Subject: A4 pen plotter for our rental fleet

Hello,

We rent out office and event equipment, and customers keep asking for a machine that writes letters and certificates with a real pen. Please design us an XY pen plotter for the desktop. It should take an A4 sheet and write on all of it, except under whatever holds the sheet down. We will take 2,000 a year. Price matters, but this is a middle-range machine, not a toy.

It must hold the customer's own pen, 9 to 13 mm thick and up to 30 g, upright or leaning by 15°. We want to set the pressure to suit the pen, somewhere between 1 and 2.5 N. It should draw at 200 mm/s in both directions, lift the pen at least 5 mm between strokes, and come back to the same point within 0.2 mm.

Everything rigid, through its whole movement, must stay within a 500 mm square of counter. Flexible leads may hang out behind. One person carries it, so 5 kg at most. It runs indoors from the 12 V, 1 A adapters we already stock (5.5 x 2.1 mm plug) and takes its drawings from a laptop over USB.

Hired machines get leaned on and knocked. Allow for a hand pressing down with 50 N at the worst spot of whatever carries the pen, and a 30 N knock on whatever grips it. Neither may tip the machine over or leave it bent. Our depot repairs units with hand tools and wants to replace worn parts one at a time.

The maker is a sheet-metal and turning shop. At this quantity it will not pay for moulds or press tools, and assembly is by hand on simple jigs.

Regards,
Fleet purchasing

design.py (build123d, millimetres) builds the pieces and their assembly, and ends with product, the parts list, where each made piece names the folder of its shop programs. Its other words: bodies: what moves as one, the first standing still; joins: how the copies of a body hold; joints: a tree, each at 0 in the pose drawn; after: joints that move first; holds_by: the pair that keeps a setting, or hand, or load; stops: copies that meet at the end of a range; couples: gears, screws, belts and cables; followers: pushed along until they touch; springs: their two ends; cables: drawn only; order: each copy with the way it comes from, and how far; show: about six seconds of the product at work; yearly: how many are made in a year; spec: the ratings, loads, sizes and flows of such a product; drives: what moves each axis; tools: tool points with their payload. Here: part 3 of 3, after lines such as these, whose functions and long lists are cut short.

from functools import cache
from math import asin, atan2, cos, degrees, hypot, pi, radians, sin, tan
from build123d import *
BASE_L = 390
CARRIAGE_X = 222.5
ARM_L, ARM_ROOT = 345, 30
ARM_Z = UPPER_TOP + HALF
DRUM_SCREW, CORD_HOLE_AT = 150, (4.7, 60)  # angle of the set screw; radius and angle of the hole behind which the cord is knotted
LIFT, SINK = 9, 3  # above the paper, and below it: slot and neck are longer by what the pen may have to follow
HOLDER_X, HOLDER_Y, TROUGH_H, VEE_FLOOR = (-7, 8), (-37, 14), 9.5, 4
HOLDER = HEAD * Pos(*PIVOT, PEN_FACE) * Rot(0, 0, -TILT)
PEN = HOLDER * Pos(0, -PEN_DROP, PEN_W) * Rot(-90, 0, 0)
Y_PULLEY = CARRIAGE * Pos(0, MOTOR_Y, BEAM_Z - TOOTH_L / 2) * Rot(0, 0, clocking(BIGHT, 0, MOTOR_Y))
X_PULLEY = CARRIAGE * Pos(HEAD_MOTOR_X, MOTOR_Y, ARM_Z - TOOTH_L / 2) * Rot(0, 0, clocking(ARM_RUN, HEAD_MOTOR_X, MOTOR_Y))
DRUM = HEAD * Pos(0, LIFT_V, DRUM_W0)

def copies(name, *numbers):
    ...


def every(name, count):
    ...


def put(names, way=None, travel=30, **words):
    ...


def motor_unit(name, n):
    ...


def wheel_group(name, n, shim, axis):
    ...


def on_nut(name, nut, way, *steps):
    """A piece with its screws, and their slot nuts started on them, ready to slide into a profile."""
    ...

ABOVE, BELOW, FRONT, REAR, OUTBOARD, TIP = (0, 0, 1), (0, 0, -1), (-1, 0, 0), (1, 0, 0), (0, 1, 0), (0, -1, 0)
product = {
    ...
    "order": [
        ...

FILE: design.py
        *[on_nut(f"end {n}", copies("Slot nut M5", 2 * n - 1, 2 * n), inside, put(f"End plate-{n}"),
                 put(copies("Shim", 11 + 2 * n, 12 + 2 * n), outside), put(copies("Rail screw", 2 * n - 1, 2 * n), outside)) for n, inside, outside in ((1, REAR, FRONT), (2, FRONT, REAR))],
        put("@end 2", OUTBOARD, 60), put("Beam-1", ABOVE), put(copies("Beam screw", 3, 4), REAR), put("Slot nut M4-6", FRONT, BASE_L + 10),

        *[wheel_group("Wheel", n, n, ABOVE) for n in (1, 2, 3, 4)],
        {"group": "head motor", "steps": [put(motor_unit("Travel motor", 2)), put("Pulley-2", BELOW), put("Pulley screw-2", X_PULLEY.x_axis.direction)]},
        {"group": "arm", "steps": [
            put("Upper plate-1"), put(every("Arm screw", 2), BELOW), put(copies("Slot nut M5", 5, 6), ABOVE, 10), put("Arm-1", TIP, 80),
            put(every("Motor post", 4), ABOVE), put("@head motor", ABOVE, 40), put(every("Post screw", 4), BELOW)]},
        {"group": "carriage", "steps": [
            put("Lower plate-1"), put(motor_unit("Travel motor", 1), BELOW), put("Loom clip-3", ABOVE), put([*every("Motor screw", 3), "Loom clip screw-2"], ABOVE),
            put("Pulley-1", ABOVE), put("Pulley screw-1", Y_PULLEY.x_axis.direction, 8),
            *[put([f"Limit switch-{n}", f"Switch lever-{n}"], BELOW) for n in (1, 2)], put(every("Switch screw", 4), BELOW),
            put([*copies("Spacer", 5, 6), *every("Eccentric", 2)], ABOVE), put(every("Axle", 4), BELOW, 50),
            *[put(f"@Wheel {n}", ABOVE, 45) for n in (1, 2, 3, 4)], put(copies("Shim", 9, 10, 11, 12), ABOVE), put(every("Spacer", 4), ABOVE),
            put("@arm", ABOVE), put(every("Knurled nut", 4), ABOVE, 60), put("Branch clip-1", ABOVE), put("Branch clip screw-1", ABOVE)]},
        put("@carriage", FRONT, 280), put("Slot nut M4-5", FRONT), put("@end 1", OUTBOARD, 60), put(copies("Beam screw", 1, 2), FRONT),
        put(["Beam belt-1", "Beam belt bight-1"], in_place="threaded"), put(every("Anchor screw", 2), OUTBOARD),

        *[wheel_group("Roller", n, n + 4, FRONT) for n in (1, 2, 3, 4)],
        {"group": "spring", "steps": [put("Spring pin-1"), put("Pen spring-1", REAR), put("Pin nut-1", REAR)]},
        {"group": "pen plate", "steps": [put("Pen plate-1"), put(every("Hook screw", 2), FRONT), put("Cord eye-1", REAR), put("@spring", REAR), put(["Eye nut-1", "Keeper nut-1"], REAR)]},
        {"group": "head", "steps": [
            put("Head plate-1"), put(motor_unit("Lift motor", 1), REAR, 40), put(copies("Motor screw", 4, 5), FRONT),
            put("Spare pin-1", REAR), put("Pin nut-2", FRONT), put("Loom post-1", FRONT),
            put(every("Roller bolt", 4), FRONT, 40), put(copies("Spacer", 7, 8, 9, 10), REAR, 40),
            *[put(f"@Roller {n}", REAR, 40) for n in (1, 2, 3, 4)], put(copies("Spacer", 11, 12, 13, 14), REAR), put(every("Lock nut", 4), REAR),
            put(["Guide rail-1", "Guide block-1"], FRONT),
            *[put(f"Guide screw-{n}", FRONT, aside={"Guide block-1": [0, 0, shift]}) for n, shift in ((1, 12.5), (2, -3.5))],
            put("Drum-1", FRONT), put("Drum screw-1", (DRUM * Rot(0, 0, DRUM_SCREW)).x_axis.direction),
            put("@pen plate", FRONT), put(every("Block screw", 3), FRONT), put("Pin nut-3", REAR),
            put("Pen holder-1", FRONT, 40), put(["Pivot screw-1", "Lock screw-1"], FRONT, 40)]},
        put("@head", TIP, 230),
        on_nut("tip", copies("Slot nut M3", 7, 8), ABOVE, put("Idler plate-1"), put("Idler post-1", ABOVE), put(["Idler-1", "Idler bearing inner-1"], ABOVE),
               put("Idler shim-1", ABOVE), put("Idler bolt-1", ABOVE), put("Idler nut-1", BELOW), put(every("Idler plate screw", 2), BELOW)),
        put("@tip", TIP, 40),
        put(["Arm belt-1", *every("Arm belt end", 2)], in_place="threaded"),
        put(every("Jaw washer", 2), FRONT), put(every("Belt jaw", 2), FRONT), put(every("Jaw screw", 2), FRONT),
        put(copies("Motor plug", 1, 2), REAR, 12), put("Motor plug-3", OUTBOARD, 12),
        put("Paper-1", path=[[0, 0, 2], [-330, 0, 0]], aside={part: [0, 0, 2] for part in ["Clip bail-1", *every("Clip corner", 2)]}), put(every("Magnet", 3), ABOVE, 10),
        put("Thumbscrew-1", FRONT), put("Pen-1", PEN.z_axis.direction, 90),
    ],
    "show": [
        {"move": {"pen lift": LIFT}, "seconds": 0.3},
        {"move": {"carriage": 95, "head": -60}, "seconds": 0.8},
        {"move": {"pen lift": 0}, "seconds": 0.3},
        {"move": {"head": 110}, "seconds": 1},
        {"move": {"carriage": -140}, "seconds": 1.3},
        {"move": {"head": -60}, "seconds": 1},
        {"move": {"carriage": 95}, "seconds": 1.3},
        {"move": {"pen lift": LIFT}, "seconds": 0.3},
        {"move": {"carriage": 0, "head": 0}, "seconds": 0.6},
        {"move": {"pen lift": 0}, "seconds": 0.3},
    ],
    "spec": {"grams": 3790, "volts": 12, "watts": 12,
             "loads": [{"on": "Arm-1", "newtons": 50, "way": BELOW, "at": [CARRIAGE_X, ARM_ROOT - ARM_L, ARM_Z]},
                       {"on": "Pen holder-1", "newtons": 30, "way": REAR, "at": (HOLDER * Pos(0, HOLDER_Y[0], VEE_FLOOR)).position}]},
}
